**Kick-off: mini vertical tank for protein gels**

Teaching and research laboratories want a small bench tank that separates proteins in upright slab gels. They also want to cast the gels with the same kit. We expect to sell 5,000 kits a year.

**Gels**
- One or two gels a run, each at least 75 mm wide, with 60 mm or more of gel below the wells.
- Gel thickness 1.0 or 1.5 mm, with 10 or 15 samples. The smallest well holds at least 30 µl.
- Casting uses no tape, grease or other consumable sealant. Nothing may leak while a gel sets or runs.

**Size and handling**
- Closed unit within 160 x 110 x 170 mm, leads excluded. Whole kit 1.5 kg at most, dry.
- No more than 450 ml of buffer a run.
- Set up without tools, in wet gloves, with no push or pull above 50 N.

**Electrical**
- Up to 200 V DC and 40 W, for runs of up to an hour. The customer's supply has standard 4 mm sockets and stands up to 0.7 m away.
- Lifting the lid must break the circuit before the tank is open. With the lid off, no live part of the unit may be within a finger's reach.
- A unit put together the wrong way round must not pass current, because that ruins the samples.
- The laboratory must be able to replace a broken electrode.

**Environment**
- Rooms from 4 to 40 °C. Salt buffer with detergent, then a rinse in water and mild detergent. No autoclave and no solvents.

**Making it**
We mould plastic laboratory ware. Our tools can have sliding cores, but nothing more elaborate. Final assembly is by hand at a bench, so fiddly work must be kept to a few places.

## Design

**Two wet gels and one current path**

Current has to pass through the gels and nowhere else. Each gel therefore separates two bodies of buffer, and any leak round its glass is a short circuit. The cases that size the parts are the seal force on the glass, the casting pressure under it, the pull on the lid and 200 V at 40 W, which is 0.2 A.

**Two gels round one chamber**

Side by side, two 75 mm gels with only 5 mm of spacer at each edge need 2 x 85 = 170 mm, which is over the length limit. I put them back to back on a removable core. The space between them is the inner chamber, and the tank holds the outer buffer.

The gel is 83 mm wide between two 12.5 mm spacers, so the plates are 108 x 88 mm, in 2 mm float glass. The inner plate has a notch 6 mm deep, which lets buffer reach the gel and gives the comb a sill. Below 14 mm teeth, 68 mm of gel remain. A 5 mm blanking plate replaces one cassette for a single gel.

The inner chamber holds about 83 x 28 x 73 mm = 170 ml. I plan 400 ml a run, which leaves 230 ml for the outer buffer.

**Pressing glass onto rubber**

Thumbscrews would work, but they mean several threads to turn evenly in wet gloves. I use one clear wedge frame per cassette. It slides down between the glass and sloping flanges on the core.

The ramps are at 6°. Changing from a 1.0 to a 1.5 mm gel raises the wedge by 0.5 / tan 6° = 4.8 mm; at 3° it would be 9.5 mm. Another 5 mm of downward travel takes up a stack that is 0.5 mm thin. The frame is relieved over the gel and bears only over the spacers.

The seal is a U of silicone with a thin lip, squeezed by 0.6 mm. I estimate 55 N from the lip. At a wet friction of 0.2 (11.3°), the push is 55 x (tan 17.3° + 0.2) = 28 N, and I allow 31 N. Pulling takes 55 x (tan 5.3° + 0.2) = 16 N, and I allow 18 N. The wedge stays where it is put, since 6° is less than 11.3°.

**Closing the bottom while the gel sets**

In the tank the cassette's bottom must be open to buffer; during casting it must be shut. Tape is ruled out, so the loaded core stands on a separate stand, with the glass edges on two sponge pads. The pads are 6 mm thick and are squeezed by 2 mm when the core's feet meet the deck.

Two cams press on a ledge of the wedge frames. Each is pushed in 7.5 mm by its knob and then turned. A 6 mm throw covers both gel thicknesses, and marks on the knob show the two settings. On a 1.5 mm gel the load acts 5.6 mm off the shaft's axis. Friction at the rim and in the overhung shaft resists with about (17 + 3 x 8) x 0.2 = 8 mm, so the cam should hold.

**Electrodes that can be changed**

Both electrodes are 0.3 mm platinum wire. The anode hangs on lugs under the core, below a roof that rises to both ends and leads its gas out. The cathode lies on the inner chamber's floor.

Potting the cathode where it passes the wall would seal well, but a broken wire would then scrap the core. Two silicone plugs seal the holes and push out again. Each wire ends in an eye clamped between washers under a brass contact pin. The nut tightens against the pin's own shoulder, so no plastic can creep in the clamp.

**The lid as the switch**

A switch would be one more part to keep dry. Instead, the lid carries two sockets that drop onto the core's pins. They overlap by 13.5 mm and the skirt laps the rim by 15 mm, so a lid lifted level, with the core held down by its handle, breaks the circuit with 1.5 mm of cover left. The sockets lie 7 mm deep in boots whose mouths are under 6 mm wide.

Bought lantern springs on the pins give contact force and hold the lid. Six leaves at about 3 N, on two pins, at a friction of 0.3, hold with 11 N.

A recess in the tank's front keys the lid. Two guides of unequal height in the tank key the core.

**What 5,000 a year asks of the shapes**

Tank, lid and wedges are injection moulded in clear or tinted PC; core, stand, cams, knobs and combs in ABS, and the ice tray in PP. A tank bonded from 6 mm sheet would need no mould, but it has seams to leak and weighs about 200 g more than 3 mm moulded walls. The mouldings have near-even walls and draft, and the core's tool needs slides for its gasket faces and ends. Its wire holes and pin seats are drilled in a jig.

Gaskets and plugs are compression moulded. Pins, sockets and supply plugs are turned from brass and nickel plated. Glass is cut and edge-ground, and spacers are bonded to the flat plates. Pads, polarity rings and the label are die cut.

Platinum wire, PTFE sleeves, lantern springs, ferrules, fasteners and 0.75 mm² silicone lead are bought.

**Order of assembly**

1. Lay the polarity rings on the core, press in the pins and fit their springs.
2. Fit the feed seal, thread sleeves and wires, fit the end seal, then clamp the eyes.
3. Press in the gaskets.
4. Crimp the ferrules, solder the leads, mould boots and grips over them, fit the plugs' springs, and snap the boots into the lid.
5. Label the tank, then add core and lid.
6. Lay the pads in the stand. Put each knob through its bracket, add the cam and drive its screw from outside.
7. Load plates and wedges into the second core, set it on the stand, then add the combs.

**Check against the brief**

- Gel size: met, 83 mm wide with 68 mm below the wells.
- Thickness and samples: met, with plates and combs for each.
- Smallest well: met, 3.4 x 0.95 x 14 = 45 µl to the brim.
- Closed size: met, 141 x 96 x 154 mm over skirt and boots, and 158 x 108 x 156 mm in the ice tray.
- Kit mass: about 1.3 kg by estimate, of which the ice tray is 0.1 kg, to be weighed.
- Buffer: 400 ml planned, to be tested.
- Leaks in casting and running: to be tested. The gasket's bottom run bows the notched plate by an estimated 0.06 mm.
- Hand forces: 31 N at most by calculation, to be tested wet.
- No tools or consumable sealant in use: met. Wedges and cams are worked by hand, and gaskets and pads are reused.
- Buffer, detergent and 4 to 40 °C: to be tested. The brass stands above the outer buffer.
- Tools and handwork: met, with slides and hand-loaded contacts at most. The fiddly work is at the electrodes and leads.
- Supply: met, 4 mm plugs on leads of about 0.87 m.
- 40 W for an hour: missed, by estimate even with the ice tray. Without losses, 400 ml warms by 40 / (4.19 x 400) = 0.024 K/s, or 1.4 K a minute and 86 K in an hour. Even from 4 °C that ends at 90 °C, so a cold start alone won't do. The kit has a tray for ice water round the tank, 158 x 108 x 75 mm, which keeps within the brief's 160 x 110 mm and below the lid's skirt. Filled 65 mm deep, it holds about 350 ml. An hour at 40 W melts 144,000 / 334 = 431 g of ice, so ice has to be added during the run and meltwater drawn off, both with the supply off. Through about 0.02 m² of wetted 3 mm wall, 40 W needs 40 x 0.003 / (0.2 x 0.02) = 30 K, so the outer buffer settles at 30 °C or more. The gels' heat must first cross the wedges' 3 mm webs, about 2 x 83 x 68 mm = 0.011 m², which takes another 40 x 0.003 / (0.2 x 0.011) = 55 K and puts the gels at about 85 °C. Losses elsewhere lower this, but the outer buffer covers only part of the webs. A window in each wedge would let buffer reach the glass; its shape beside the cam's ledge has to be worked out. The cooling is to be tested before release. The ice water also lifts the tank with about 6.5 N, which leaves 9.7 - 6.5 = 3.2 N to keep it down: the tray is filled last, and the tank is held by hand as the lid comes off.
- Circuit broken before the tank opens: missed unless the core is held down by its handle. The contacts grip with 11 N and the loaded core weighs 3.7 N, so it can rise with the lid, still live. With the core held down, a level lift meets it; a lid tilted off is to be tested. The tank needs a catch that locks the seated core against 22 N, twice the estimated grip, and, while open, keeps the lid off the pins. Tank, loaded core and buffer weigh only about 2 + 3.7 + 4 = 9.7 N, so they must still be held down by hand, or they rise with the lid.
- Live parts with the lid off: met at the sockets. The supply plugs are bare, so they must be pulled only with the supply off. They need sprung sleeves, which slide back at a standard socket and cover the pin as it is pulled; the room for sleeve and spring in the grip has to be worked out.
- Wrong way round: partly missed. A reversed lid held level stops 1.5 mm short of the pins; one forced on askew is to be tested. A reversed core stands 18 mm high at one end and the lid can't seat, but its sockets can still reach the pins. The gap is plain to see, yet it is not an interlock. The supply plugs differ only in colour, so they can be swapped. Each core needs a diode between red pin and anode, for over 200 V and 0.2 A, which blocks all these reversals; its sealing, and a clamp from which a broken anode can still be changed, have to be worked out.
- Electrode replacement: met, with plugs and nuts.

Two trade-offs remain. The plates are our own size, so 100 mm cassettes from the market don't fit. The kit has two cores but only two notched plates and two wedges, so casting a pair while another runs takes extra ware.

Open points, not yet in the model that follows:

- Catch and sleeves: no release without them, for fear of shock.
- Diodes and better cooling: no release either, as the brief is missed without them.

design.py (build123d, millimetres) builds the pieces and their assembly, and ends with product, the parts list, where each made piece names the folder of its shop programs. Its other words: bodies: what moves as one, the first standing still; joins: how the copies of a body hold; joints: a tree, each at 0 in the pose drawn; after: joints that move first; holds_by: the pair that keeps a setting, or hand, or load; loose: taken away before the rest moves; flexible: thin and springy; stops: copies that meet at the end of a range; followers: pushed along until they touch; order: each copy with the way it comes from, and how far; show: about six seconds of the product at work; slack: loose by nature, but captive; beside: lies by the product; bends: pressed aside as the other moves; in_place: wound, tied or threaded where it sits; yearly: how many are made in a year; spec: the ratings, loads, sizes and flows of such a product; turn: leaves its place by turning; aside: pushed off its place meanwhile; harnesses: wires and cables with their ends, holds and runs, cut to length; fills: oil, gas, sand, potting or vacuum in a vessel, not drawn. Part 1 of 2:

FILE: design.py
"""Mini dual vertical electrophoresis tank, closed over its core, with the casting stand and combs beside it."""
from math import acos, cos, degrees, radians, sin, tan

from build123d import *


DRAFT, FINE_DRAFT = 1, 0.6
TAPER = 10  # slope of the core's wings and the tank's front corners
CORNER_R, ROOT_R = 1.5, 0.75  # inside corners of the mouldings: half a wall between walls, a quarter at a rib's root

# Tank: the sizes of its outline are those at the rim
TANK_X, TANK_H, TANK_WALL, TANK_R, FLOOR_R = 67, 105, 3, 4.5, 1
TANK_FRONT, TANK_BACK, BOW = 44, 42, 3.5
TANK_RECESS_X, TANK_RECESS_Y, CORNER_STEP = 43, 33.5, 1
RIB_T, BACK_RIB_X, BACK_RIB_Y = 2, 44, 31
SEAT_Z, SEAT_X, SEAT_Y, SEAT_H = 9, 50, 22, 40  # the core's seats
GUIDE_X, GUIDE_T, GUIDE_POINT, BLACK_GUIDE_H, RED_GUIDE_H = 55, 2.5, 6, 46, 26  # a guide enters each end of the core
LABEL_L, LABEL_H, LABEL_R, LABEL_T, LABEL_Z = 52, 12, 0.6, 0.2, 8
TRAY_L, TRAY_W, TRAY_H, TRAY_R, TRAY_WALL = 158, 108, 75, 12, 2  # for ice water round the tank, below the lid's skirt

# Lid: the sizes of its outline are those at the top
LID_X, LID_FRONT, LID_BACK, LID_R = 70, 47, 45, 7
LID_RECESS_X, LID_RECESS_Y = 37.5, 38
LID_H, LID_TOP, LID_WALL = 18, 3, 2.5
SLOT_L, SLOT_W = 86, 11
TOWER_D, TOWER_H = 17, 14.5
MARK_X, MARK_Y, MARK_D, MARK_W, MARK_H = 49, 30, 8, 0.8, 0.3  # a raised polarity ring behind each tower

# Core
CORE_X, CORE_H, FACE_Y, WINDOW_X = 58.5, 93, 13.5, 41.5
WING_H, WING_Y, WING_R, FLANGE_X, FLANGE_T, POCKET_X, LEDGE = 62, 38.5, 2, 49, 4, 55.2, 2.5
RAMP_ANGLE, RAMP_L, RAMP_Y, TAKE_UP = 6, 20, 25, 5  # the ramps inside the wings, on which a wedge locks, and the travel that it has left
HOLLOW_X, HOLLOW_Y = 47.5, 9.5  # the columns are hollowed beside the pockets
CHANNEL_X, CHANNEL_Y, CAP_T, SHELF_Z, SHELF_T = 44.5, 6.5, 3.5, 39, 2.5
CORE_R, CHANNEL_R, RAMP_R = 1.8, 1.2, 1.3  # its inside corners; less in the channels, where a lump would sink the gasket's seat, and beside the wedge
KEY_Z = 19  # the red end's shelf lies low: a core that is turned round stops on the tank's tall guide, 18 too high
RAIL_Z, FLOOR_Z = 3.6, 11
ROOF_LOW, ROOF_HIGH = 6.5, 9  # the floor's underside rises to both ends, and leads the anode's gas out
WEB_Z, WEB_T = 37, 4
HANDLE_H, HANDLE_W, HANDLE_T, LEG_DROP, SPINE_W, KEEL_H = 13.5, 6.5, 5, 8, 3.5, 1.5
NOTCHES, NOTCH_PITCH, NOTCH_W, NOTCH_DEPTH = 15, 5.1, 3.2, 2.5
GASKET_X, GASKET_Z, GASKET_R, GROOVE_W, GROOVE_DEPTH = 44.7, 7.3, 4, 3, 2
GASKET_TOP = CORE_H - 3
GASKET_H, FOOT_H, GASKET_GRIP, LIP_ROOT, LIP_TIP, LIP_LEAN = 3.2, 1.4, 0.3, 1.2, 1, 1.1  # a solid foot and a lip, in silicone of 30 Shore A
GASKET_SQUEEZE = 0.6  # the lip seals from 0.2 on; here it lies on the core's face, and presses with about 55 N
WING_FOOT = WING_Y - WING_H * tan(radians(TAPER))

# Electrodes
WIRE_D, SLEEVE_D, WIRE_BEND, WIRE_HOLE, EYE_R = 0.3, 1, 1.5, 1.3, 2
SEAL_HOLE, SEAL_D, SEAL_BORE, SEAL_HEAD_D, SEAL_HEAD_T = 2.5, 2.9, 0.8, 5, 1.5  # silicone plugs, which push out when the cathode is changed
SEAL_L = CHANNEL_X - WINDOW_X + 0.5  # its lead-in stands out of the wall
CATHODE_Z, ANODE_Z, FEED_X, FEED_W, LUG_L, LUG_W = 15, 2, 46.8, 2, 3, 4

# Contacts: the standard 4 mm banana plug and socket, 19 deep
PIN_X, PIN_D, PIN_L, PLUG_L, NOSE_L, NECK_D, NECK_L = 53, 3.9, 22, 19, 2, 3.1, 12
COLLAR_D, COLLAR_H, STEP_D, STEP_H, TIP, LEAD_IN = 7.5, 1, 5, 1.5, 0.7, 0.5
RING_D, RING_HOLE, RING_T, WASHER_T, LOCK_T, NUT_H = 11, 4.8, 1, 0.5, 0.8, 2.4
KNURL_D, KNURL_HOLE = 4.45, 4.4  # the pin's knurled shank is pressed into a drilled seat, and can't turn
KNURL_L = RING_T + CAP_T + 0.1  # its shoulder takes the nut's force, so that no plastic is clamped
STUD_D, STUD_PITCH, STUD_L, THREAD_L = 3, 0.5, 5.5, 4.2  # M3
SPRING_D, SPRING_T, SPRING_END, LEAF_W, LEAVES = 4.3, 0.3, 0.8, 1.3, 6
SOCKET_D, SOCKET_L, BORE_D, BORE_L, SHROUD = 6, 24.5, 4, 19, 7  # the socket lies deep in its boot, out of a finger's reach, and leaves its pin before the skirt leaves the rim
SHANK_D, SHANK_L, CUP_D, CUP_L, KEY_W, KEY_DEPTH = 4.5, 20, 1.5, 3, 1.5, 0.4  # inside the grip
BOOT_D, BOOT_UP, BOOT_DOWN, BOOT_RELIEF, BOOT_FLANGE_D, BOOT_FLANGE_H, BARB = 10, 31, 17, 11, 15.5, 2.5, 0.5
GRIP_D, GRIP_L, GRIP_RELIEF, GRIP_RIBS, GRIP_PITCH = 9.5, 62, 10, 6, 3
LEAD_D, RELIEF_TIP_D, RELIEF_CORE_D, RELIEF_SLOT = 4, 8, 5.8, 1.2
FERRULE_D, FERRULE_L, FERRULE_GAP = 5, 2, 3  # crimped on the jacket behind each contact, it anchors the lead in the moulding
TIE_AT, TIE_D, TIE_W, TIE_T = (9, 16, 141), 26, 3.5, 0.8

GLASS_L, GLASS_H, GLASS_T = 108, 88, 2  # 0.5 of play on the core's ledge keeps a pair in line
GLASS_NOTCH, NOTCH_R = 6, 3  # a comb stands 8 above the glass
GEL_L, THIN_GEL, THICK_GEL, COMB_PLAY = 83, 1, 1.5, 0.05
BLANK_T = 2 * GLASS_T + THIN_GEL  # the blanking plate for a single gel
GLASS_Y = FACE_Y - GROOVE_DEPTH + GASKET_H - GASKET_SQUEEZE
WEDGE_Y = GLASS_Y + 2 * GLASS_T + THIN_GEL
WEDGE_L, WEDGE_FOOT, WEDGE_TOP, WEDGE_T, WEDGE_BAR, WEDGE_RELIEF = 106, LEDGE + TAKE_UP, 88, 3, 9, 0.6
SHOULDER_LOW, SHOULDER_HIGH, CAM_LEDGE_L, SKID_PITCH = 72, 80, 80, 38
CAM_LEDGE_R = 0.5  # at the ledge's root, as large as the cam allows
COMB_L, COMB_BAR, COMB_STEP, TOOTH_L = 82, 14, 1, 14
TEETH = {10: (7.6, 5.2), 15: (5, 3.4)}  # count: pitch, width

# Casting stand
STAND_X, STAND_END_Y, STAND_MID_Y, STAND_R, DECK, DECK_R, STAND_WALL = 72, 42, 50, 12, 14, 2, 3
ARCH_H, ARCH_X, ARCH_Y = 2.5, 55, 27
STOP_H, STOP_L, STOP_T, STOP_PLAY, STOP_LEAD = 6, 13, 3, 0.4, 2
PAD_L, PAD_W, PAD_R, PAD_T, PAD_SINK = 95, 14, 1, 6, 1.5  # soft sponge, 25 kPa as squeezed
PAD_SQUEEZE = PAD_T - PAD_SINK - LEDGE  # with the core's feet on the deck
PAD_Y = GLASS_Y + GLASS_T + THIN_GEL / 2
AXIS_Z = DECK + 42
BRACKET_Y, BRACKET_T, BRACKET_X, BRACKET_R = 39.5, 4.5, 40, 17
BOSS_D, BOSS_Y, SHELF_L, STRUT_X, STRUT_Y = 24.5, 53, 32, 9, 47.5
CAM_D, CAM_THROW, CAM_T, CAM_Y, CAM_WALL = 38, 6, 8.5, 23.5, 3
HUB_D, HUB_L, SHAFT_D, SHAFT_PLAY, KNOB_WALL = 22, 20, 16, 0.3, 3
LEVER_L, LEVER_W, LEVER_T = 40, 10, 12
STUB_D, STUB_FLAT, STUB_L, STUB_PLAY, SCREW_FLOOR, SCREW_D, PILOT_D = 10, 3, 5, 0.2, 2.5, 2.9, 2.3  # the cam's key and screw
CAM_SET = 65  # degrees short of dead centre on a 1.0 gel: the eccentric locks by friction, and has 3.5 left for a wedge that sits lower
THICK_LIFT = (THICK_GEL - THIN_GEL) / tan(radians(RAMP_ANGLE))  # a wedge stands so much higher on a 1.5 gel
TICKS = (180 - CAM_SET, degrees(acos(THICK_LIFT / CAM_THROW - cos(radians(CAM_SET)))))  # from the lever: the settings for gels of 1.0 and of 1.5
SHAFT_L = BOSS_Y - CAM_Y - CAM_T
CAM_PULL = BRACKET_Y - CAM_Y - CAM_T
SCREW_Z = STUB_L + SCREW_FLOOR - SHAFT_L
CAM_LEDGE_Z = AXIS_Z - DECK - CAM_D / 2 - CAM_THROW * cos(radians(CAM_SET)) + 0.1  # 0.1 for the draft of cam and ledge

ON_FLOOR = (Align.CENTER, Align.CENTER, Align.MIN)
HANGING = (Align.CENTER, Align.CENTER, Align.MAX)
SIDES = [Rot(), Rot(Z=180)]  # the red end and the front; the black end and the back


def rise(length, angle):
    return length * tan(radians(angle))


def drill_point(d):
    return rise(d / 2, 90 - 118 / 2)


def turned(*outline):
    """A solid of revolution about Z from its (radius, z) corners."""
    with BuildPart() as body:
        with BuildSketch(Plane.XZ):
            Polygon(*outline, align=None)
        revolve(axis=Axis.Z)
    return body.part


def walls(body, plane):
    """The faces that stand square on a plane, and so need draft."""
    return [face for face in body.faces() if abs(face.normal_at().dot(plane.z_dir)) < 0.001]


def tank_body(inset=0.0):
    """The tank as a solid, inset from its outside."""
    x, radius, recess_x = TANK_X - inset, TANK_R - inset, TANK_RECESS_X + inset
    with BuildPart() as corner:  # a front corner, which follows the core's wing
        with BuildSketch(Plane.XY.offset(TANK_H)):
            Polygon((recess_x, 0), (recess_x, inset - TANK_FRONT), (x, inset - TANK_FRONT), (x, 0), align=None)
        extrude(amount=inset - TANK_H, taper=DRAFT)
        foot = TANK_RECESS_Y - rise(TANK_H, DRAFT) + CORNER_STEP - inset
        split(bisect_by=Plane((0, -foot, 0), z_dir=(0, cos(radians(TAPER)), sin(radians(TAPER)))))
        fillet([e for e in corner.edges() if e.center().Y < -20 and abs(e.tangent_at(0).Z) > 0.9], radius)
        fillet(corner.faces().sort_by(Axis.Z)[0].edges(), FLOOR_R)
    with BuildPart() as body:
        with BuildSketch(Plane.XY.offset(TANK_H)) as plan:
            with BuildLine():
                back, front, joint = TANK_BACK - inset, inset - TANK_RECESS_Y, (x + recess_x) / 2
                Polyline((-x, back), (-x, -15), (-joint, front), (joint, front), (x, -15), (x, back))
                ThreePointArc((x, back), (0, back + BOW), (-x, back))
            make_face()
            fillet(plan.vertices().group_by(Axis.Y)[-1], max(radius, CORNER_R + rise(TANK_H, DRAFT)))
        extrude(amount=inset - TANK_H, taper=DRAFT)
        fillet(body.faces().sort_by(Axis.Z)[0].edges(), FLOOR_R)
        add([corner.part, corner.part.mirror(Plane.YZ)])
        recess = body.faces().sort_by_distance((0, front, TANK_H / 2))[0]
        fillet(recess.edges().sort_by(Axis.Z)[1:-1], CORNER_R + inset)
    return body.part


def make_tank():
    with BuildPart() as tank:
        add(tank_body())
        add(tank_body(TANK_WALL), mode=Mode.SUBTRACT)
        wall, back, stop = TANK_X - TANK_WALL, TANK_BACK - 0.5, CORE_X + 0.4
        with Locations(*SIDES), Locations((0, SEAT_Y), (0, -SEAT_Y)):
            add(drafted_rib([(SEAT_X, 1), (wall, 1), (wall, SEAT_H), (stop + 0.4, SEAT_H - 13), (stop, SEAT_Z), (SEAT_X + 0.5, SEAT_Z)]))
        for end, top in zip(SIDES, (RED_GUIDE_H, BLACK_GUIDE_H)):  # a pointed tongue on a rib
            foot, shoulder = CHANNEL_Y - 0.1, CHANNEL_Y - 0.1 - rise(top - GUIDE_POINT, FINE_DRAFT)
            tongue = [(foot, 1), (shoulder, top - GUIDE_POINT), (1, top)]
            with Locations(end * Pos(GUIDE_X, 0) * Rot(Z=90)):
                add(drafted_rib(tongue + [(-y, z) for y, z in reversed(tongue)], GUIDE_T))
            with Locations(end):
                add(drafted_rib([(GUIDE_X, 1), (wall, 1), (wall, top), (GUIDE_X, top)], GUIDE_T))
        with Locations(Rot(Z=90)), Locations((0, BACK_RIB_X), (0, -BACK_RIB_X)):
            add(drafted_rib([(BACK_RIB_Y, 1), (back - 1, 1), (back + 1, SEAT_Z + WING_H), (BACK_RIB_Y + 3, SEAT_Z + WING_H)], RIB_T + 0.5))
    return tank.part


def drafted_rib(outline, root=RIB_T):
    """A rib in the XZ plane that thins upward."""
    low, high = min(z for _, z in outline), max(z for _, z in outline)
    tip = root - 2 * rise(high - low, FINE_DRAFT)
    with BuildPart() as rib:
        with BuildSketch(Plane.XZ):
            Polygon(*outline, align=None)
        extrude(amount=root, both=True)
        with BuildSketch(Plane.YZ):
            Polygon((-root / 2, low), (root / 2, low), (tip / 2, high), (-tip / 2, high), align=None)
        extrude(amount=200, both=True, mode=Mode.INTERSECT)
    return rib.part


def make_label():
    with BuildPart() as label:
        with BuildSketch():
            RectangleRounded(LABEL_L, LABEL_H, LABEL_R)
        extrude(amount=LABEL_T)
    return label.part


def tray_body(inset=0.0):
    """The ice tray as a solid, inset from its outside."""
    with BuildPart() as body:
        with BuildSketch(Plane.XY.offset(TRAY_H)):
            RectangleRounded(TRAY_L - 2 * inset, TRAY_W - 2 * inset, TRAY_R - inset)
        extrude(amount=inset - TRAY_H, taper=DRAFT)
        fillet(body.faces().sort_by(Axis.Z)[0].edges(), FLOOR_R)
    return body.part


def make_tray():
    with BuildPart() as tray:
        add(tray_body())
        add(tray_body(TRAY_WALL), mode=Mode.SUBTRACT)
    return tray.part


def lid_body(inset=0.0, top=0.0):
    """The lid as a solid, inset from its outside; z = 0 lies on the tank's rim."""
    x, front, back = LID_X - inset, inset - LID_FRONT, LID_BACK - inset
    recess_x, recess_y = LID_RECESS_X + inset, inset - LID_RECESS_Y
    with BuildPart() as body:
        with BuildSketch(Plane.XY.offset(top)) as plan:
            with BuildLine():
                Polyline((-x, back), (-x, front), (-recess_x, front), (-recess_x, recess_y), (recess_x, recess_y), (recess_x, front), (x, front), (x, back))
                ThreePointArc((x, back), (0, back + BOW), (-x, back))
            make_face()
            rows = plan.vertices().group_by(Axis.Y)
            fillet(rows[0] + rows[2], LID_R - inset)
            fillet([v for v in plan.vertices() if abs(v.Y - recess_y) < 0.01], 1.5 + inset)
        extrude(amount=LID_TOP - LID_H - top, taper=-DRAFT)
        fillet(body.faces().sort_by(Axis.Z)[-1].edges(), 0.4 if inset else 1.2)
    return body.part


def make_lid():
    r, top = TOWER_D / 2, LID_TOP + TOWER_H
    with BuildPart() as lid:
        add(lid_body(0, LID_TOP))
        add(lid_body(LID_WALL), mode=Mode.SUBTRACT)
        with Locations((PIN_X, 0), (-PIN_X, 0)):
            add(turned((0, LID_TOP), (r + rise(TOWER_H, DRAFT), LID_TOP), (r, top), (0, top)))
        rims = [e for e in lid.edges().filter_by(GeomType.CIRCLE) if r - 0.01 < e.radius < r + 0.5 and e.is_closed]
        fillet(rims, 1)
        with Locations((PIN_X, 0), (-PIN_X, 0)):
            add(turned((0, 0), (r - LID_WALL + rise(top, DRAFT), 0), (r - LID_WALL, top - LID_WALL), (BOOT_D / 2, top - LID_WALL), (BOOT_D / 2, top), (0, top)), mode=Mode.SUBTRACT)
        with BuildSketch():
            RectangleRounded(SLOT_L, SLOT_W, 1)
        extrude(amount=LID_TOP, taper=-DRAFT, mode=Mode.SUBTRACT)
        with BuildSketch(Plane.XY.offset(LID_TOP)):
            with Locations((MARK_X, MARK_Y), (-MARK_X, MARK_Y)):
                Circle(MARK_D / 2)
                Circle(MARK_D / 2 - MARK_W, mode=Mode.SUBTRACT)
                Rectangle(MARK_D / 2, MARK_W)
            with Locations((MARK_X, MARK_Y)):
                Rectangle(MARK_W, MARK_D / 2)
        extrude(amount=MARK_H)
    return lid.part


def gasket_band(width):
    with BuildSketch() as band:
        for side, mode in ((width / 2, Mode.ADD), (-width / 2, Mode.SUBTRACT)):
            with Locations((0, GASKET_Z - side)):
                RectangleRounded(2 * (GASKET_X + side), 2 * CORE_H, GASKET_R + side, align=(Align.CENTER, Align.MIN), mode=mode)
        split(bisect_by=Plane.ZX.offset(GASKET_TOP), keep=Keep.BOTTOM)
    return band.sketch


def ramps(lag=0.0):
    """The (y, z) corners of a lower and an upper ramp; a wedge's lag keeps it clear of the steeper stretch between them."""
    top, low, high = WING_Y - FLANGE_T, RAMP_L + lag, RAMP_L - lag
    return [(RAMP_Y, LEDGE), (RAMP_Y + rise(low, RAMP_ANGLE), LEDGE + low), (top - rise(high, RAMP_ANGLE), WING_H - high), (top, WING_H)]


def core_pocket():
    """The room for glass and wedge in a wing, open upward. Its floor keeps a square corner for the glass."""
    with BuildPart() as pocket:
        with BuildSketch(Plane.YZ.offset(HOLLOW_X)):
            Polygon((HOLLOW_Y + rise(CORE_H - LEDGE, FINE_DRAFT), LEDGE), *ramps(), (WING_Y - FLANGE_T, CORE_H), (HOLLOW_Y, CORE_H), align=None)
        extrude(amount=POCKET_X - HOLLOW_X)
        draft(pocket.faces().filter_by(Axis.X), Plane.XY.offset(CORE_H), -FINE_DRAFT)
        fillet(pocket.faces().sort_by(Axis.Y)[0].edges().group_by(Axis.Z)[1], CORE_R)
        fillet([e for e in pocket.faces().sort_by(Axis.X)[-1].edges() if e.center().Y > RAMP_Y], RAMP_R)
    return pocket.part


def flange_gap():
    """The room between the wings' flanges, which widens outward."""
    with BuildPart() as gap:
        with BuildSketch(Plane.XY.offset(-1)):
            y = 2 * WING_Y
            Polygon((0, 0), (FLANGE_X - rise(WING_Y, DRAFT), 0), (FLANGE_X + rise(y - WING_Y, DRAFT), y), (0, y), align=None)
        extrude(amount=2 * CORE_H)
    return gap.part


def core_window():
    with BuildPart() as window:
        with BuildSketch(Plane.XZ):
            with Locations((0, FLOOR_Z)):
                Rectangle(2 * WINDOW_X, 2 * CORE_H, align=(Align.CENTER, Align.MIN))
        extrude(amount=FACE_Y + 1)
        draft(walls(window, Plane.XZ), Plane.XZ, -FINE_DRAFT)
        fillet([e for e in window.edges().group_by(Axis.Z)[1] if e.length < WINDOW_X], CORNER_R)
        mirror(about=Plane.XZ)
    return window.part


def upper_channel(shelf, reach=0.0):
    back = Plane.YZ.offset(CHANNEL_X)
    with BuildPart() as channel:
        with BuildSketch(back):
            with Locations((0, shelf + SHELF_T)):
                Rectangle(2 * CHANNEL_Y, CORE_H - CAP_T - shelf - SHELF_T, align=(Align.CENTER, Align.MIN))
        extrude(amount=CORE_X - CHANNEL_X + reach)
        draft(walls(channel, back), back, -FINE_DRAFT)
        fillet([e for e in channel.edges() if abs(e.center().Y) > 1 and e.center().X < PIN_X], CHANNEL_R)
    return channel.part


def lower_channel(shelf):
    roof = Plane.XY.offset(shelf)
    with BuildPart() as channel:
        with BuildSketch(roof):
            with Locations((CHANNEL_X + rise(shelf, FINE_DRAFT), 0)):
                Rectangle(20, 2 * CHANNEL_Y, align=(Align.MIN, Align.CENTER))
        extrude(amount=-shelf - 1)
        draft(walls(channel, roof), roof, FINE_DRAFT)
        fillet([e for e in channel.edges() if abs(e.center().Y) > 1 and e.center().Z > 0], CHANNEL_R)
    return channel.part


def gas_way():
    """The room under the floor, which opens into both channels at their full width."""
    end, roof = CHANNEL_X + CHANNEL_R + 0.5, Plane.XY.offset(ROOF_HIGH)
    with BuildPart() as way:
        with BuildSketch(roof):
            Rectangle(2 * end, 2 * HOLLOW_Y)
        extrude(amount=-ROOF_HIGH)
        draft(walls(way, roof), roof, DRAFT)
        with BuildSketch(Plane.XZ):
            Polygon((-end, ROOF_HIGH), (0, ROOF_LOW), (end, ROOF_HIGH), align=None)
        extrude(amount=FACE_Y, both=True, mode=Mode.SUBTRACT)
        fillet([e for e in way.edges() if e.length > end and e.center().Z > ROOF_LOW], CORE_R)
    return way.part


def core_handle():
    top, leg = CORE_H + HANDLE_H, WINDOW_X - HANDLE_T
    with BuildPart() as handle:
        with BuildSketch(Plane.XZ) as arch:
            Polygon((0, top), (0, top - HANDLE_T), (leg, top - HANDLE_T), (leg, CORE_H + 1), (WINDOW_X + 0.5, CORE_H - LEG_DROP),
                    (WINDOW_X + 0.5, CORE_H - 1), (WINDOW_X - 0.3, top), align=None)
            fillet(arch.vertices().group_by(Axis.Y)[-1].sort_by(Axis.X)[-1], 1.5)
            mirror(about=Plane.YZ)
        extrude(amount=HANDLE_W / 2, both=True, taper=DRAFT)
        with BuildSketch(Plane.XZ), Locations((0, top - HANDLE_T)):  # a keel under the bar
            Rectangle(2 * leg + 1, 2 * KEEL_H)
        extrude(amount=SPINE_W / 2, both=True, taper=DRAFT)
        with Locations((0, 0, top)), GridLocations(NOTCH_PITCH, HANDLE_W, NOTCHES, 2):
            Box(NOTCH_W, HANDLE_W - SPINE_W, 2 * NOTCH_DEPTH, mode=Mode.SUBTRACT)
    return handle.part


def make_core(drilled=True):
    with BuildPart() as core:
        with BuildSketch(Plane.YZ):  # a quarter: the end wall with its wing
            Polygon((0, 0), (WING_FOOT, 0), (WING_Y, WING_H), (FACE_Y, WING_H), (FACE_Y - rise(CORE_H - WING_H, FINE_DRAFT), CORE_H), (0, CORE_H), align=None)
        extrude(amount=CORE_X)
        fillet([e for e in core.edges().group_by(Axis.X)[-1] if e.center().Y > WING_FOOT], WING_R)
        add(flange_gap(), mode=Mode.SUBTRACT)
        with BuildPart():
            with Locations((0, 0, RAIL_Z)):
                Box(CORE_X, FACE_Y, CORE_H - RAIL_Z, align=Align.MIN)
            add(flange_gap(), mode=Mode.INTERSECT)
        add(core_pocket(), mode=Mode.SUBTRACT)
        mirror(about=Plane.XZ)
        mirror(about=Plane.YZ)
        add([core_window(), gas_way()], mode=Mode.SUBTRACT)
        with BuildPart() as lugs:  # they carry the anode in the open, below the rails
            with Locations((WINDOW_X - LUG_L / 2, 0)):
                Box(LUG_L, LUG_W, ROOF_HIGH, align=ON_FLOOR)
            draft(walls(lugs, Plane.XY), Plane.XY.offset(ROOF_HIGH), -FINE_DRAFT)
            mirror(about=Plane.YZ)
        for end, shelf in zip(SIDES, (KEY_Z, SHELF_Z)):
            add([end * upper_channel(shelf), end * lower_channel(shelf)], mode=Mode.SUBTRACT)
            with Locations(end * Pos(FEED_X, 0, shelf)):
                Box(FEED_W, FEED_W, 2 * SHELF_T, mode=Mode.SUBTRACT)
            if drilled:
                with Locations(end * Pos(PIN_X, 0, CORE_H)):
                    Hole(KNURL_HOLE / 2, CAP_T)
            for d, z in ((SEAL_HOLE, CATHODE_Z), (WIRE_HOLE, ANODE_Z)) * drilled:
                with Locations(end * Pos(FEED_X, 0, z) * Rot(Y=90)):
                    Hole(d / 2, FEED_X - WINDOW_X + LUG_L + 1)
        with BuildSketch(Plane.XZ):
            with Locations((0, WEB_Z)):
                Rectangle(2 * WINDOW_X + 2, WING_H - WEB_Z, align=(Align.CENTER, Align.MIN))
        extrude(amount=WEB_T / 2, both=True, taper=DRAFT)
        fillet([e for e in core.edges(Select.LAST).filter_by(Axis.Z) if abs(abs(e.center().Y) - WEB_T / 2) < 0.01], ROOT_R)
        add(core_handle())
        groove = gasket_band(GROOVE_W)
        with BuildSketch(Plane.XZ.offset(FACE_Y - GROOVE_DEPTH), Plane.XZ.offset(-FACE_Y)):
            add(groove)
        extrude(amount=GROOVE_DEPTH, mode=Mode.SUBTRACT)
    return core.part


def make_gasket():
    """The foot is pressed into the groove; the lip leans outward, so that a plate slides down over it."""
    foot = (GROOVE_W + GASKET_GRIP) / 2
    with BuildPart() as gasket:
        with BuildLine():
            FilletPolyline((GASKET_X, GASKET_TOP), (GASKET_X, GASKET_Z), (-GASKET_X, GASKET_Z), (-GASKET_X, GASKET_TOP), radius=GASKET_R)
        with BuildSketch(Plane((GASKET_X, GASKET_TOP, 0), x_dir=(1, 0, 0), z_dir=(0, -1, 0))) as section:
            Polygon((-foot, 0), (foot, 0), (foot, FOOT_H), (LIP_ROOT / 2, FOOT_H), (LIP_LEAN + LIP_TIP / 2, GASKET_H), (LIP_LEAN - LIP_TIP / 2, GASKET_H),
                    (-LIP_ROOT / 2, FOOT_H), (-foot, FOOT_H), align=None)
            fillet(section.vertices().group_by(Axis.Y)[-1], 0.3)
        sweep()
    return gasket.part


def banana(length, root=0.0):
    """The corners of a 4 mm pin that rises from z = root, with the neck for its spring."""
    r, neck = PIN_D / 2, length - NOSE_L
    return [(r, root), (r, neck - NECK_L), (NECK_D / 2, neck - NECK_L), (NECK_D / 2, neck), (r, neck), (r, length - TIP), (r - TIP, length), (0, length)]


SHOULDER_Z = -COLLAR_H - KNURL_L
STUD_END = SHOULDER_Z - STUD_L


def make_pin():
    stud, knurl, collar, step = STUD_D / 2, KNURL_D / 2, COLLAR_D / 2, STEP_D / 2
    return turned((0, STUD_END), (stud, STUD_END), (stud, SHOULDER_Z), (knurl, SHOULDER_Z), (knurl, -COLLAR_H), (collar, -COLLAR_H), (collar, 0),
                  (step, 0), (step, STEP_H), *banana(PIN_L, STEP_H))


def make_spring():
    """A lantern of bowed leaves, drawn free: it is wider than the socket, and each leaf presses with 3 N."""
    r, crown, length = NECK_D / 2, SPRING_D / 2 - SPRING_T, NECK_L - 0.4
    with BuildPart() as spring:
        with BuildSketch(Plane.XZ):
            with BuildLine():
                for out in (0, SPRING_T):
                    Line((r + out, 0), (r + out, SPRING_END))
                    ThreePointArc((r + out, SPRING_END), (crown + out, length / 2), (r + out, length - SPRING_END))
                    Line((r + out, length - SPRING_END), (r + out, length))
                Line((r, 0), (r + SPRING_T, 0))
                Line((r, length), (r + SPRING_T, length))
            make_face()
        revolve(axis=Axis.Z)
        with BuildSketch(Plane.XY.offset(SPRING_END)):
            Circle(SPRING_D / 2 + 0.5)
            with PolarLocations(SPRING_D / 2, LEAVES):
                Rectangle(SPRING_D, LEAF_W, mode=Mode.SUBTRACT)
        extrude(amount=length - 2 * SPRING_END, mode=Mode.SUBTRACT)
    return spring.part


def make_ring():
    with BuildPart() as ring:
        Cylinder(RING_D / 2, RING_T, align=ON_FLOOR)
        Hole(RING_HOLE / 2)
    return ring.part


def make_washer():
    with BuildPart() as washer:
        Cylinder(3.5, WASHER_T, align=ON_FLOOR)
        Hole(1.6)
    return washer.part


def make_lock_washer():
    with BuildPart() as washer:
        Cylinder(3.1, LOCK_T, align=ON_FLOOR)
        Hole(1.55)
        with Locations(Pos(3.1, 0, LOCK_T / 2) * Rot(X=30)):
            Box(4, 0.25, 4 * LOCK_T, mode=Mode.SUBTRACT)
    return washer.part


def make_nut():
    with BuildPart() as nut:
        with BuildSketch():
            RegularPolygon(2.75, 6, major_radius=False)
            Circle(STUD_D / 2, mode=Mode.SUBTRACT)
        extrude(amount=NUT_H)
    return nut.part


def make_screw():
    with BuildPart() as screw:
        add(turned((0, -9.5), (0.3, -9.5), (SCREW_D / 2, -7.2), (SCREW_D / 2, 0), (2.75, 0), (2.75, 1.4), (1.8, 2.4), (0, 2.4)))
        with Locations((0, 0, 2.4)), PolarLocations(0, 2, angular_range=180):
            Box(3, 0.7, 2.8, mode=Mode.SUBTRACT)
    return screw.part


COLLAR_Z = CORE_H + RING_T + COLLAR_H
EYE_Z = COLLAR_Z + SHOULDER_Z - WASHER_T - WIRE_D / 2  # the wire's eye lies between two washers, under the pin's shoulder
WASHERS_Z = (EYE_Z + WIRE_D / 2, EYE_Z - WIRE_D / 2 - WASHER_T)
NUT_Z = WASHERS_Z[1] - LOCK_T


def strand(d, *corners, bore=0.0):
    """Wire or tube through (x, z) corners in the XZ plane."""
    with BuildPart() as part:
        with BuildLine(Plane.XZ) as path:
            FilletPolyline(*corners, radius=WIRE_BEND)
        with BuildSketch(Plane(path.line @ 0, z_dir=path.line % 0)):
            Circle(d / 2)
            if bore:
                Circle(bore / 2, mode=Mode.SUBTRACT)
        sweep()
    return part.part


def electrode(z, end):
    with BuildPart() as wire:
        with Locations((PIN_X, 0, EYE_Z)):
            Torus(EYE_R, WIRE_D / 2)
        add(strand(WIRE_D, (PIN_X - EYE_R, EYE_Z), (FEED_X, EYE_Z), (FEED_X, z), *end))
    return wire.part


def make_cathode():
    """It lies slack on the chamber's floor, and ends in an eye under the end seal's head."""
    floor, wall, drop = FLOOR_Z + WIRE_D / 2, WIRE_D / 2 - WINDOW_X, WINDOW_X - SEAL_HEAD_T - 2
    with BuildPart() as cathode:
        add(electrode(CATHODE_Z, [(drop, CATHODE_Z), (drop - 3, floor), (wall, floor), (wall, CATHODE_Z - EYE_R)]))
        with Locations((wall, 0, CATHODE_Z)):
            Torus(EYE_R, WIRE_D / 2, rotation=(0, 90, 0))
    return cathode.part


def make_anode():
    hook = -WINDOW_X - WIRE_BEND
    return electrode(ANODE_Z, [(hook, ANODE_Z), (hook, ANODE_Z + 2)])


def make_sleeve(z, end):
    return strand(SLEEVE_D, (FEED_X, EYE_Z - 2), (FEED_X, z), (end, z), bore=WIRE_D + 0.1)


def make_seal(feed):
    """A plug in the inner chamber's wall, with its head inside; the one at the feed closes round the sleeve."""
    r, head = SEAL_D / 2, SEAL_HEAD_D / 2
    with BuildPart() as seal:
        add(turned((0, -SEAL_HEAD_T), (head - 0.5, -SEAL_HEAD_T), (head, 0.5 - SEAL_HEAD_T), (head, 0), (r, 0), (r, SEAL_L - 0.6), (r - 0.35, SEAL_L), (0, SEAL_L)))
        if feed:
            Hole(SEAL_BORE / 2)
    return seal.part


def keyed(r, z):
    """The corners of a groove from z up, by which a moulding holds on to a contact."""
    return [(r, z), (r - KEY_DEPTH, z), (r - KEY_DEPTH, z + KEY_W), (r, z + KEY_W)]


SOCKET_KEY_Z, PLUG_KEY_Z = BORE_L + 2, -SHANK_L / 2


def make_socket():
    r, bore, cup = SOCKET_D / 2, BORE_D / 2, CUP_D / 2
    return turned((bore + LEAD_IN, 0), (r, 0), *keyed(r, SOCKET_KEY_Z), (r, SOCKET_L), (cup, SOCKET_L), (cup, SOCKET_L - CUP_L),
                  (0, SOCKET_L - CUP_L - drill_point(CUP_D)), (0, BORE_L + drill_point(BORE_D)), (bore, BORE_L), (bore, LEAD_IN))


def make_plug():
    r, cup = SHANK_D / 2, CUP_D / 2
    return turned((0, CUP_L - SHANK_L + drill_point(CUP_D)), (cup, CUP_L - SHANK_L), (cup, -SHANK_L), (r, -SHANK_L), *keyed(r, PLUG_KEY_Z), (r, 0), *banana(PLUG_L))


def make_ferrule():
    with BuildPart() as ferrule:
        Cylinder(FERRULE_D / 2, FERRULE_L, align=ON_FLOOR)
        Hole(LEAD_D / 2)
    return ferrule.part


BOOT_FERRULE, GRIP_FERRULE = Pos(Z=SHROUD - BOOT_DOWN + SOCKET_L + FERRULE_GAP), Pos(Z=SHANK_L + FERRULE_GAP)


def relief_slots(start, length):
    """The staggered slots of a strain relief that rises from z = start."""
    with BuildPart() as slots:
        for row in range(3):
            with BuildSketch(Plane.XY.offset(start + row * length / 3)):
                Circle(BOOT_D)
                Circle(RELIEF_CORE_D / 2, mode=Mode.SUBTRACT)
                Rectangle(3 * BOOT_D, 1.5, rotation=90 * row, mode=Mode.SUBTRACT)
            extrude(amount=RELIEF_SLOT)
    return slots.part


def make_boot():
    """z = 0 lies on the tower."""
    r, flange, lead, relief, mouth = BOOT_D / 2, BOOT_FLANGE_D / 2, LEAD_D / 2, BOOT_UP - BOOT_RELIEF, SHROUD - BOOT_DOWN
    with BuildPart() as boot:
        add(turned((BORE_D / 2 + 0.9, -BOOT_DOWN), (r - 0.3, -BOOT_DOWN), (r, -LID_WALL - 4), (r + BARB, -LID_WALL - 0.6), (r + BARB, -LID_WALL), (r, -LID_WALL), (r, 0),
                   (flange, 0), (flange, BOOT_FLANGE_H - 0.5), (flange - 0.5, BOOT_FLANGE_H), (r, BOOT_FLANGE_H), (r, relief), (RELIEF_TIP_D / 2, BOOT_UP),
                   (lead, BOOT_UP), (lead, mouth + SOCKET_L), (lead + LEAD_IN, mouth + SOCKET_L), (lead + LEAD_IN, mouth)))
        with Locations((0, 0, mouth)):
            add(make_socket(), mode=Mode.SUBTRACT)
        add([BOOT_FERRULE * make_ferrule(), relief_slots(relief, BOOT_RELIEF)], mode=Mode.SUBTRACT)
    return boot.part


def make_grip():
    """The plug's body: it rises from the pin's root at z = 0 to the lead."""
    r, lead, relief = GRIP_D / 2, LEAD_D / 2, GRIP_L - GRIP_RELIEF
    with BuildPart() as grip:
        add(turned((lead, 0), (r - 0.5, 0), (r, 0.5), (r, relief), (RELIEF_TIP_D / 2, GRIP_L), (lead, GRIP_L)))
        with Locations(Rot(X=180)):
            add(make_plug(), mode=Mode.SUBTRACT)
        with Locations(*[(0, 0, relief - GRIP_PITCH * (k + 1)) for k in range(GRIP_RIBS)]):
            Torus(r + 0.3, 0.7, mode=Mode.SUBTRACT)
        add([GRIP_FERRULE * make_ferrule(), relief_slots(relief, GRIP_RELIEF)], mode=Mode.SUBTRACT)
    return grip.part


def make_tie():
    with BuildPart() as tie:
        Cylinder(TIE_D / 2 + TIE_T, TIE_W)
        Hole(TIE_D / 2)
    return tie.part


def glass_outline(notched):
    """(x, y, radius) corners of a plate, which stands on y = 0."""
    x, gel, sill = GLASS_L / 2, GEL_L / 2, GLASS_H - GLASS_NOTCH
    notch = [(gel, GLASS_H, 0), (gel, sill, NOTCH_R), (-gel, sill, NOTCH_R), (-gel, GLASS_H, 0)]
    return [(-x, 0, 0), (x, 0, 0), (x, GLASS_H, 0), *notch * notched, (-x, GLASS_H, 0)]


def make_plate(notched, thickness=GLASS_T):
    corners = glass_outline(notched)
    with BuildPart() as plate:
        with BuildSketch() as pane:
            Polygon(*[c[:2] for c in corners], align=None)
            if notched:
                fillet(pane.vertices().group_by(Axis.Y)[1], NOTCH_R)
        extrude(amount=thickness)
    return plate.part


SPACER_W = (GLASS_L - GEL_L) / 2


def make_spacer(gel):
    with BuildPart() as spacer:
        Box(SPACER_W, GLASS_H, gel, align=(Align.CENTER, Align.MIN, Align.MIN))
    return spacer.part


def make_wedge():
    """z = 0 bears on the glass; y is the height over the core's feet. It stops on its ramps alone."""
    thick, back = WING_Y - FLANGE_T - WEDGE_Y, WEDGE_RELIEF + WEDGE_T
    floor = Plane.XY.offset(back)
    with BuildPart() as wedge:
        with BuildSketch():
            with Locations((0, WEDGE_FOOT)):
                Rectangle(WEDGE_L, WEDGE_TOP - WEDGE_FOOT, align=(Align.CENTER, Align.MIN))
        extrude(amount=thick + 1, taper=FINE_DRAFT)
        with BuildSketch(Plane.YZ):
            Polygon((LEDGE, 0), *[(z, y - WEDGE_Y) for y, z in ramps(TAKE_UP)], (SHOULDER_LOW, thick), (SHOULDER_HIGH, WEDGE_BAR), (CORE_H, WEDGE_BAR), (CORE_H, 0), align=None)
        extrude(amount=WEDGE_L, both=True, mode=Mode.INTERSECT)
        with BuildPart(mode=Mode.SUBTRACT) as hollow:
            with BuildSketch(floor):
                Rectangle(WEDGE_L - 2 * WEDGE_T - 1, WEDGE_TOP - WEDGE_T, align=(Align.CENTER, Align.MIN))
            extrude(amount=thick)
            draft(walls(hollow, floor), floor, -FINE_DRAFT)
            fillet(hollow.edges() - hollow.edges().group_by(Axis.Z)[-1], CORNER_R)
        Box(GEL_L + 2, 3 * CORE_H, WEDGE_RELIEF, align=ON_FLOOR, mode=Mode.SUBTRACT)  # it presses over the spacers only
        with BuildPart() as ledge:  # the cam's ledge, on skids that slide off the tank's rim
            with BuildSketch(floor), Locations((0, CAM_LEDGE_Z)):
                Rectangle(CAM_LEDGE_L, WEDGE_T, align=(Align.CENTER, Align.MAX))
                with GridLocations(SKID_PITCH, 1, 3, 1):
                    Rectangle(RIB_T, CAM_LEDGE_Z - WEDGE_FOOT, align=(Align.CENTER, Align.MAX))
            extrude(amount=WEDGE_BAR - back)
            draft(walls(ledge, floor), floor, FINE_DRAFT)
            split(bisect_by=Plane((0, WEDGE_FOOT + 1, back), z_dir=(0, WEDGE_BAR - back, WEDGE_FOOT + 1 + WEDGE_T - CAM_LEDGE_Z)))
        fillet(wedge.edges().sort_by_distance((0, CAM_LEDGE_Z, back))[0], CAM_LEDGE_R)
    return wedge.part


def make_comb(teeth, gel):
    """The bar's step rests on the notched plate at y = 0."""
    pitch, width = TEETH[teeth]
    with BuildPart() as comb:
        with BuildSketch():
            RectangleRounded(COMB_L, COMB_BAR, NOTCH_R, align=(Align.CENTER, Align.MIN))
        extrude(amount=gel + COMB_STEP)
        with BuildSketch():
            with GridLocations(pitch, 1, teeth, 1):
                RectangleRounded(width, 2 * TOOTH_L, 0.6)
        extrude(amount=gel - COMB_PLAY)
    return comb.part


def stand_body(inset=0.0):
    x, y = STAND_X - inset, STAND_END_Y - inset
    with BuildPart() as body:
        with BuildSketch() as plan:
            with BuildLine():
                for s in (1, -1):
                    Line((s * x, -y), (s * x, y))
                    ThreePointArc((-x, s * y), (0, s * (STAND_MID_Y - inset)), (x, s * y))
            make_face()
            fillet(plan.vertices(), STAND_R - inset)
        extrude(amount=DECK - inset, taper=DRAFT)
        fillet(body.faces().sort_by(Axis.Z)[-1].edges(), CORNER_R if inset else DECK_R)
    return body.part


def stand_arches():
    """What the skirt leaves open between the four feet."""
    with BuildPart() as arches:
        Box(2 * ARCH_X, 3 * STAND_MID_Y, ARCH_H, align=ON_FLOOR)
        Box(3 * STAND_X, 2 * ARCH_Y, ARCH_H, align=ON_FLOOR)
    return arches.part


def rooted(thickness, height, angle, radius):
    """The section of a drafted wall that rises from y = 0, with a radius at its root."""
    with BuildSketch() as section:
        Trapezoid(thickness, height, 90 - angle, align=(Align.CENTER, Align.MIN))
        Rectangle(thickness + 2 * radius, 1, align=(Align.CENTER, Align.MAX))
        fillet(section.vertices().group_by(Axis.Y)[1].sort_by(Axis.X)[1:-1], radius)
    return section.sketch


def bracket():
    """The front bracket, with the bearing for a knob."""
    root, shelf = BRACKET_Y + 2, AXIS_Z - BOSS_D / 2
    section = rooted(BRACKET_T, AXIS_Z + BRACKET_R, FINE_DRAFT, CORNER_R)
    with BuildPart() as post:
        with BuildSketch(Plane.XZ):
            with Locations((0, AXIS_Z)):
                Circle(BRACKET_R)
            with Locations((0, DECK - 0.5)):
                Rectangle(2 * BRACKET_X, 1)
            make_hull()
        extrude(amount=STAND_MID_Y)
        with BuildSketch(Plane.YZ), Locations((rise(CAM_LEDGE_Z, FINE_DRAFT) - BRACKET_Y - BRACKET_T / 2, DECK)):
            add(section)
        extrude(amount=STAND_X, both=True, mode=Mode.INTERSECT)
        with BuildSketch(Plane.XZ.offset(root)):
            with Locations((0, AXIS_Z)):
                Circle(BOSS_D / 2)
        extrude(amount=BOSS_Y - root, taper=DRAFT)
        for x, z, width, height, y in ((0, AXIS_Z, RIB_T, BOSS_D / 2 + 1.5, BOSS_Y), (0, shelf - 1, SHELF_L, STAND_WALL, BOSS_Y),  # pointer, shelf, struts
                                       *[(s * STRUT_X, DECK - 1, STAND_WALL, shelf - DECK + 1, STRUT_Y) for s in (1, -1)]):
            with BuildSketch(Plane.XZ.offset(root)), Locations((x, z)):
                Rectangle(width, height, align=(Align.CENTER, Align.MIN))
            extrude(amount=y - root, taper=DRAFT)
        with BuildSketch(Plane.XZ.offset(BOSS_Y)), Locations((0, AXIS_Z)):
            Circle((SHAFT_D + SHAFT_PLAY) / 2)
        extrude(amount=-SHAFT_L, taper=FINE_DRAFT, mode=Mode.SUBTRACT)
    return post.part


def make_stand():
    deck, rib = Plane.XY.offset(DECK), rooted(RIB_T, DECK - STAND_WALL - ARCH_H - 1, DRAFT, ROOT_R)
    with BuildPart() as stand:
        add(stand_body())
        add([stand_body(STAND_WALL), stand_arches()], mode=Mode.SUBTRACT)
        for plane, pitch, count, reach in ((Plane.YZ, 2 * PAD_Y, 2, STAND_X), (Plane.XZ, BRACKET_X / 2, 3, STAND_MID_Y)):  # ribs under the pads and brackets
            with BuildSketch(plane), Locations((0, DECK - STAND_WALL)), GridLocations(pitch, 1, count, 1):
                add(rib, rotation=180)
            extrude(amount=reach - STAND_WALL + 1, both=True)
        with BuildSketch(deck):
            with GridLocations(1, 2 * PAD_Y, 1, 2):
                RectangleRounded(PAD_L, PAD_W, PAD_R)
        extrude(amount=-PAD_SINK, mode=Mode.SUBTRACT)
        with BuildPart() as stops:  # at the core's corners
            with BuildSketch(deck):
                x, y = CORE_X + STOP_PLAY, WING_FOOT + rise(STOP_H, TAPER) + STOP_PLAY
                with Locations((x + STOP_T, y + STOP_T)):
                    Rectangle(STOP_L, STOP_L, align=Align.MAX)
                Rectangle(2 * x, 2 * y, mode=Mode.SUBTRACT)
            extrude(amount=STOP_H)
            draft(walls(stops, deck), deck, 2 * DRAFT)
            mirror(about=Plane.YZ)
            mirror(about=Plane.XZ)
        with BuildSketch(Plane.XY.offset(DECK + STOP_H - STOP_LEAD)):  # their lead-in
            Rectangle(2 * x, 2 * y)
        extrude(amount=STOP_LEAD + 1, taper=-35, mode=Mode.SUBTRACT)
        post = bracket()
        add([post, post.mirror(Plane.XZ)])
    return stand.part


def make_pad():
    with BuildPart() as pad:
        with BuildSketch():
            RectangleRounded(PAD_L, PAD_W, PAD_R)
        extrude(amount=PAD_T)
    return pad.part


def stub_section(play=0.0):
    with BuildSketch() as section:
        Circle((STUB_D + play) / 2)
        split(bisect_by=Plane.YZ.offset(-STUB_FLAT - play / 2))
    return section.sketch


def lever_outline(inset=0.0):
    with BuildSketch() as outline:
        with Locations((LEVER_L - inset, 0)):
            RectangleRounded(LEVER_L - (HUB_D / 2 + 0.5 if inset else 0) - inset, LEVER_W - 2 * inset, 3.5 - inset, align=(Align.MAX, Align.CENTER))
    return outline.sketch


def knob_hollow():
    # The knob is cored from its outer face, down to the seat of the cam's screw
    hub, shaft, hole, end = HUB_D / 2 - KNOB_WALL, SHAFT_D / 2 - KNOB_WALL, SCREW_D / 2 + 0.15, STUB_L + 0.1 - SHAFT_L
    return turned((0, end), (hole, end), (hole, SCREW_Z), (shaft - rise(SHAFT_L, DRAFT), SCREW_Z), (shaft, KNOB_WALL), (hub, KNOB_WALL), (hub + rise(HUB_L, DRAFT), HUB_L), (0, HUB_L))


def make_knob():
    """z = 0 bears on the bracket's boss; the lever points along +x."""
    hub, shaft, end = HUB_D / 2, SHAFT_D / 2, SHAFT_D / 2 - rise(SHAFT_L, FINE_DRAFT)
    lever, hollow, socket = lever_outline(), lever_outline(KNOB_WALL - 0.5), stub_section(STUB_PLAY)
    with BuildPart() as knob:
        add(turned((0, -SHAFT_L), (end - 0.5, -SHAFT_L), (end, 0.5 - SHAFT_L), (shaft, 0), (hub, 0), (hub + rise(HUB_L, DRAFT), HUB_L), (0, HUB_L)))
        extrude(Pos(Z=HUB_L) * lever, -LEVER_T, taper=DRAFT)
        extrude(Pos(Z=HUB_L - KNOB_WALL) * hollow, KNOB_WALL - LEVER_T, taper=-DRAFT, mode=Mode.SUBTRACT)
        extrude(Pos(Z=-SHAFT_L) * socket, STUB_L + 0.1, taper=FINE_DRAFT, mode=Mode.SUBTRACT)
        add(knob_hollow(), mode=Mode.SUBTRACT)
        with BuildSketch():
            with Locations(*[Rot(Z=s * tick) for tick in TICKS for s in (1, -1)]), Locations((hub + 0.1, 0)):
                Rectangle(1, 1)
        extrude(amount=HUB_L - LEVER_T - 0.5, taper=DRAFT, mode=Mode.SUBTRACT)
    return knob.part


def make_cam():
    """z = 0 bears on the knob's shaft; the lobe points along +x, as the lever does."""
    stub = stub_section()
    with BuildPart() as cam:
        with BuildSketch():
            with Locations((CAM_THROW, 0)):
                Circle(CAM_D / 2)
        extrude(amount=-CAM_T, taper=FINE_DRAFT)
        with BuildSketch(Plane.XY.offset(-CAM_WALL)):
            with Locations((CAM_THROW, 0)):
                Circle(CAM_D / 2 - CAM_WALL)
        extrude(amount=-CAM_T, taper=-DRAFT, mode=Mode.SUBTRACT)
        extrude(stub, STUB_L, taper=FINE_DRAFT)
        Hole(PILOT_D / 2)
    return cam.part


def upright(y, x=0.0, z=0.0):
    """The place of a flat piece on the front side, y from the middle; its z points outward."""
    return Plane.XZ.offset(y).location * Pos(x, z)

STAND_AT, STAND_TURN = (223, -67, 0), 57
STAND = Pos(STAND_AT) * Rot(Z=STAND_TURN)
CORES = [Pos(Z=SEAT_Z), STAND * Pos(Z=DECK)]  # in the tank, empty; in the stand, loaded
CASSETTES = [CORES[1] * side for side in SIDES]
POLES = [core * side * Pos(PIN_X, 0) for core in CORES for side in SIDES]  # red, black, red, black
BOOTS = [Pos(x, 0, TANK_H + LID_TOP + TOWER_H) for x in (PIN_X, -PIN_X)]
PLUGS = [Pos(9, 16, 132.8) * Rot(Y=-85) * Pos(Z=28), Pos(9, 22, 146) * Rot(Z=-15) * Rot(Y=101) * Pos(Z=28)]
KNOBS = [STAND * side * upright(BOSS_Y, z=AXIS_Z) * Rot(Z=turn) for side, turn in zip(SIDES, (270 - CAM_SET, 270 + CAM_SET))]
COMB_Z = LEDGE + GLASS_H - GLASS_NOTCH
BENCH = [Pos(-35 + 31 * k, -157 - 6 * k) * Rot(Z=-97 - 4 * k) for k in range(6)]
BLANK_AT = (17, 60)
TRAY_AT = (160, 95)
SPARES = [Pos(*BLANK_AT, BLANK_T + k * (GLASS_T + THICK_GEL)) for k in range(2)]
SPACERS_X = ((GEL_L + SPACER_W) / 2, -(GEL_L + SPACER_W) / 2)

if __name__ == "__main__":
    core, gasket, pin, spring, ring = make_core(), make_gasket(), make_pin(), make_spring(), make_ring()
    washer, lock_washer, nut, cathode, anode = make_washer(), make_lock_washer(), make_nut(), make_cathode(), make_anode()
    cathode_sleeve, anode_sleeve = make_sleeve(CATHODE_Z, WINDOW_X - SEAL_HEAD_T - 0.5), make_sleeve(ANODE_Z, WINDOW_X - LUG_L)
    feed_seal, end_seal = make_seal(True), make_seal(False)
    socket, boot, plug, grip, ferrule = make_socket(), make_boot(), make_plug(), make_grip(), make_ferrule()
    notched, flat, wedge = make_plate(True), make_plate(False), make_wedge()
    spacer, thick_spacer = make_spacer(THIN_GEL), make_spacer(THICK_GEL)
    pad, knob, cam, screw = make_pad(), make_knob(), make_cam(), make_screw()
    combs = {(teeth, gel): make_comb(teeth, gel) for teeth in TEETH for gel in (THIN_GEL, THICK_GEL)}
    in_wall = Pos(WINDOW_X, 0, CATHODE_Z) * Rot(Y=90)
    neck = 0.2 - NOSE_L - NECK_L
    assembly = Compound(children=[
        Location() * make_tank(),  # Tank-1
        Pos(0, rise(TANK_H - LABEL_Z, DRAFT) - TANK_RECESS_Y, LABEL_Z) * Rot(X=90 + DRAFT) * make_label(),  # Label-1
        Pos(Z=TANK_H) * make_lid(),  # Lid-1
        BOOTS[0] * boot,  # Red boot-1
        BOOTS[1] * boot,  # Black boot-1
        *[place * Pos(Z=SHROUD - BOOT_DOWN) * socket for place in BOOTS],  # Socket
        *[place * plug for place in PLUGS],  # Plug
        PLUGS[0] * Rot(X=180) * grip,  # Red grip-1
        PLUGS[1] * Rot(X=180) * grip,  # Black grip-1
        *[place * BOOT_FERRULE * ferrule for place in BOOTS],  # Ferrule
        *[place * Rot(X=180) * GRIP_FERRULE * ferrule for place in PLUGS],  # Ferrule
        Pos(TIE_AT) * Rot(Y=90) * make_tie(),  # Twist tie-1
        *[place * core for place in CORES],  # Core
        *[place * side * upright(FACE_Y - GROOVE_DEPTH) * gasket for place in CORES for side in SIDES],  # Gasket
        *[place * Pos(Z=CORE_H) * ring for place in POLES[::2]],  # Red ring
        *[place * Pos(Z=CORE_H) * ring for place in POLES[1::2]],  # Black ring
        *[place * Pos(Z=COLLAR_Z) * pin for place in POLES],  # Pin
        *[place * Pos(Z=COLLAR_Z + PIN_L + neck) * spring for place in POLES],  # Lantern spring
        *[place * Pos(Z=PLUG_L + neck) * spring for place in PLUGS],  # Lantern spring
        *[place * Pos(Z=z) * washer for z in WASHERS_Z for place in POLES],  # Washer
        *[place * Pos(Z=NUT_Z) * lock_washer for place in POLES],  # Lock washer
        *[place * Pos(Z=NUT_Z) * Rot(X=180) * nut for place in POLES],  # Nut
        *[place * anode for place in CORES],  # Anode wire
        *[place * anode_sleeve for place in CORES],  # Anode sleeve
        *[place * SIDES[1] * cathode for place in CORES],  # Cathode wire
        *[place * SIDES[1] * cathode_sleeve for place in CORES],  # Cathode sleeve
        *[place * SIDES[1] * in_wall * feed_seal for place in CORES],  # Feed seal
        *[place * in_wall * Pos(Z=-WIRE_D) * end_seal for place in CORES],  # End seal
        *[place * upright(GLASS_Y, z=LEDGE) * notched for place in CASSETTES],  # Notched plate
        *[place * upright(GLASS_Y + GLASS_T, x, LEDGE) * spacer for place in CASSETTES for x in SPACERS_X],  # Spacer
        *[place * upright(WEDGE_Y - GLASS_T, z=LEDGE) * flat for place in CASSETTES],  # Flat plate
        *[place * flat for place in SPARES],  # Flat plate
        *[place * Pos(x, 0, GLASS_T) * thick_spacer for place in SPARES for x in SPACERS_X],  # Thick spacer
        Pos(BLANK_AT) * make_plate(False, BLANK_T),  # Blanking plate-1
        Pos(TRAY_AT) * make_tray(),  # Ice tray-1
        *[place * upright(WEDGE_Y) * wedge for place in CASSETTES],  # Wedge
        STAND * make_stand(),  # Stand-1
        *[STAND * side * Pos(0, -PAD_Y, DECK - PAD_SINK) * pad for side in SIDES],  # Pad
        *[place * knob for place in KNOBS],  # Knob
        *[place * Pos(Z=-SHAFT_L) * cam for place in KNOBS],  # Cam
        *[place * Pos(Z=SCREW_Z) * screw for place in KNOBS],  # Cam screw
        *[place * upright(WEDGE_Y - GLASS_T, z=COMB_Z) * Rot(Y=180) * combs[10, THIN_GEL] for place in CASSETTES],  # Thin comb 10
        *[place * combs[15, THIN_GEL] for place in BENCH[:2]],  # Thin comb 15
        *[place * combs[10, THICK_GEL] for place in BENCH[2:4]],  # Thick comb 10
        *[place * combs[15, THICK_GEL] for place in BENCH[4:]],  # Thick comb 15
    ])

UP = [0, 0, 1]


def copies(name, *numbers):
    return [f"{name}-{n}" for n in numbers]
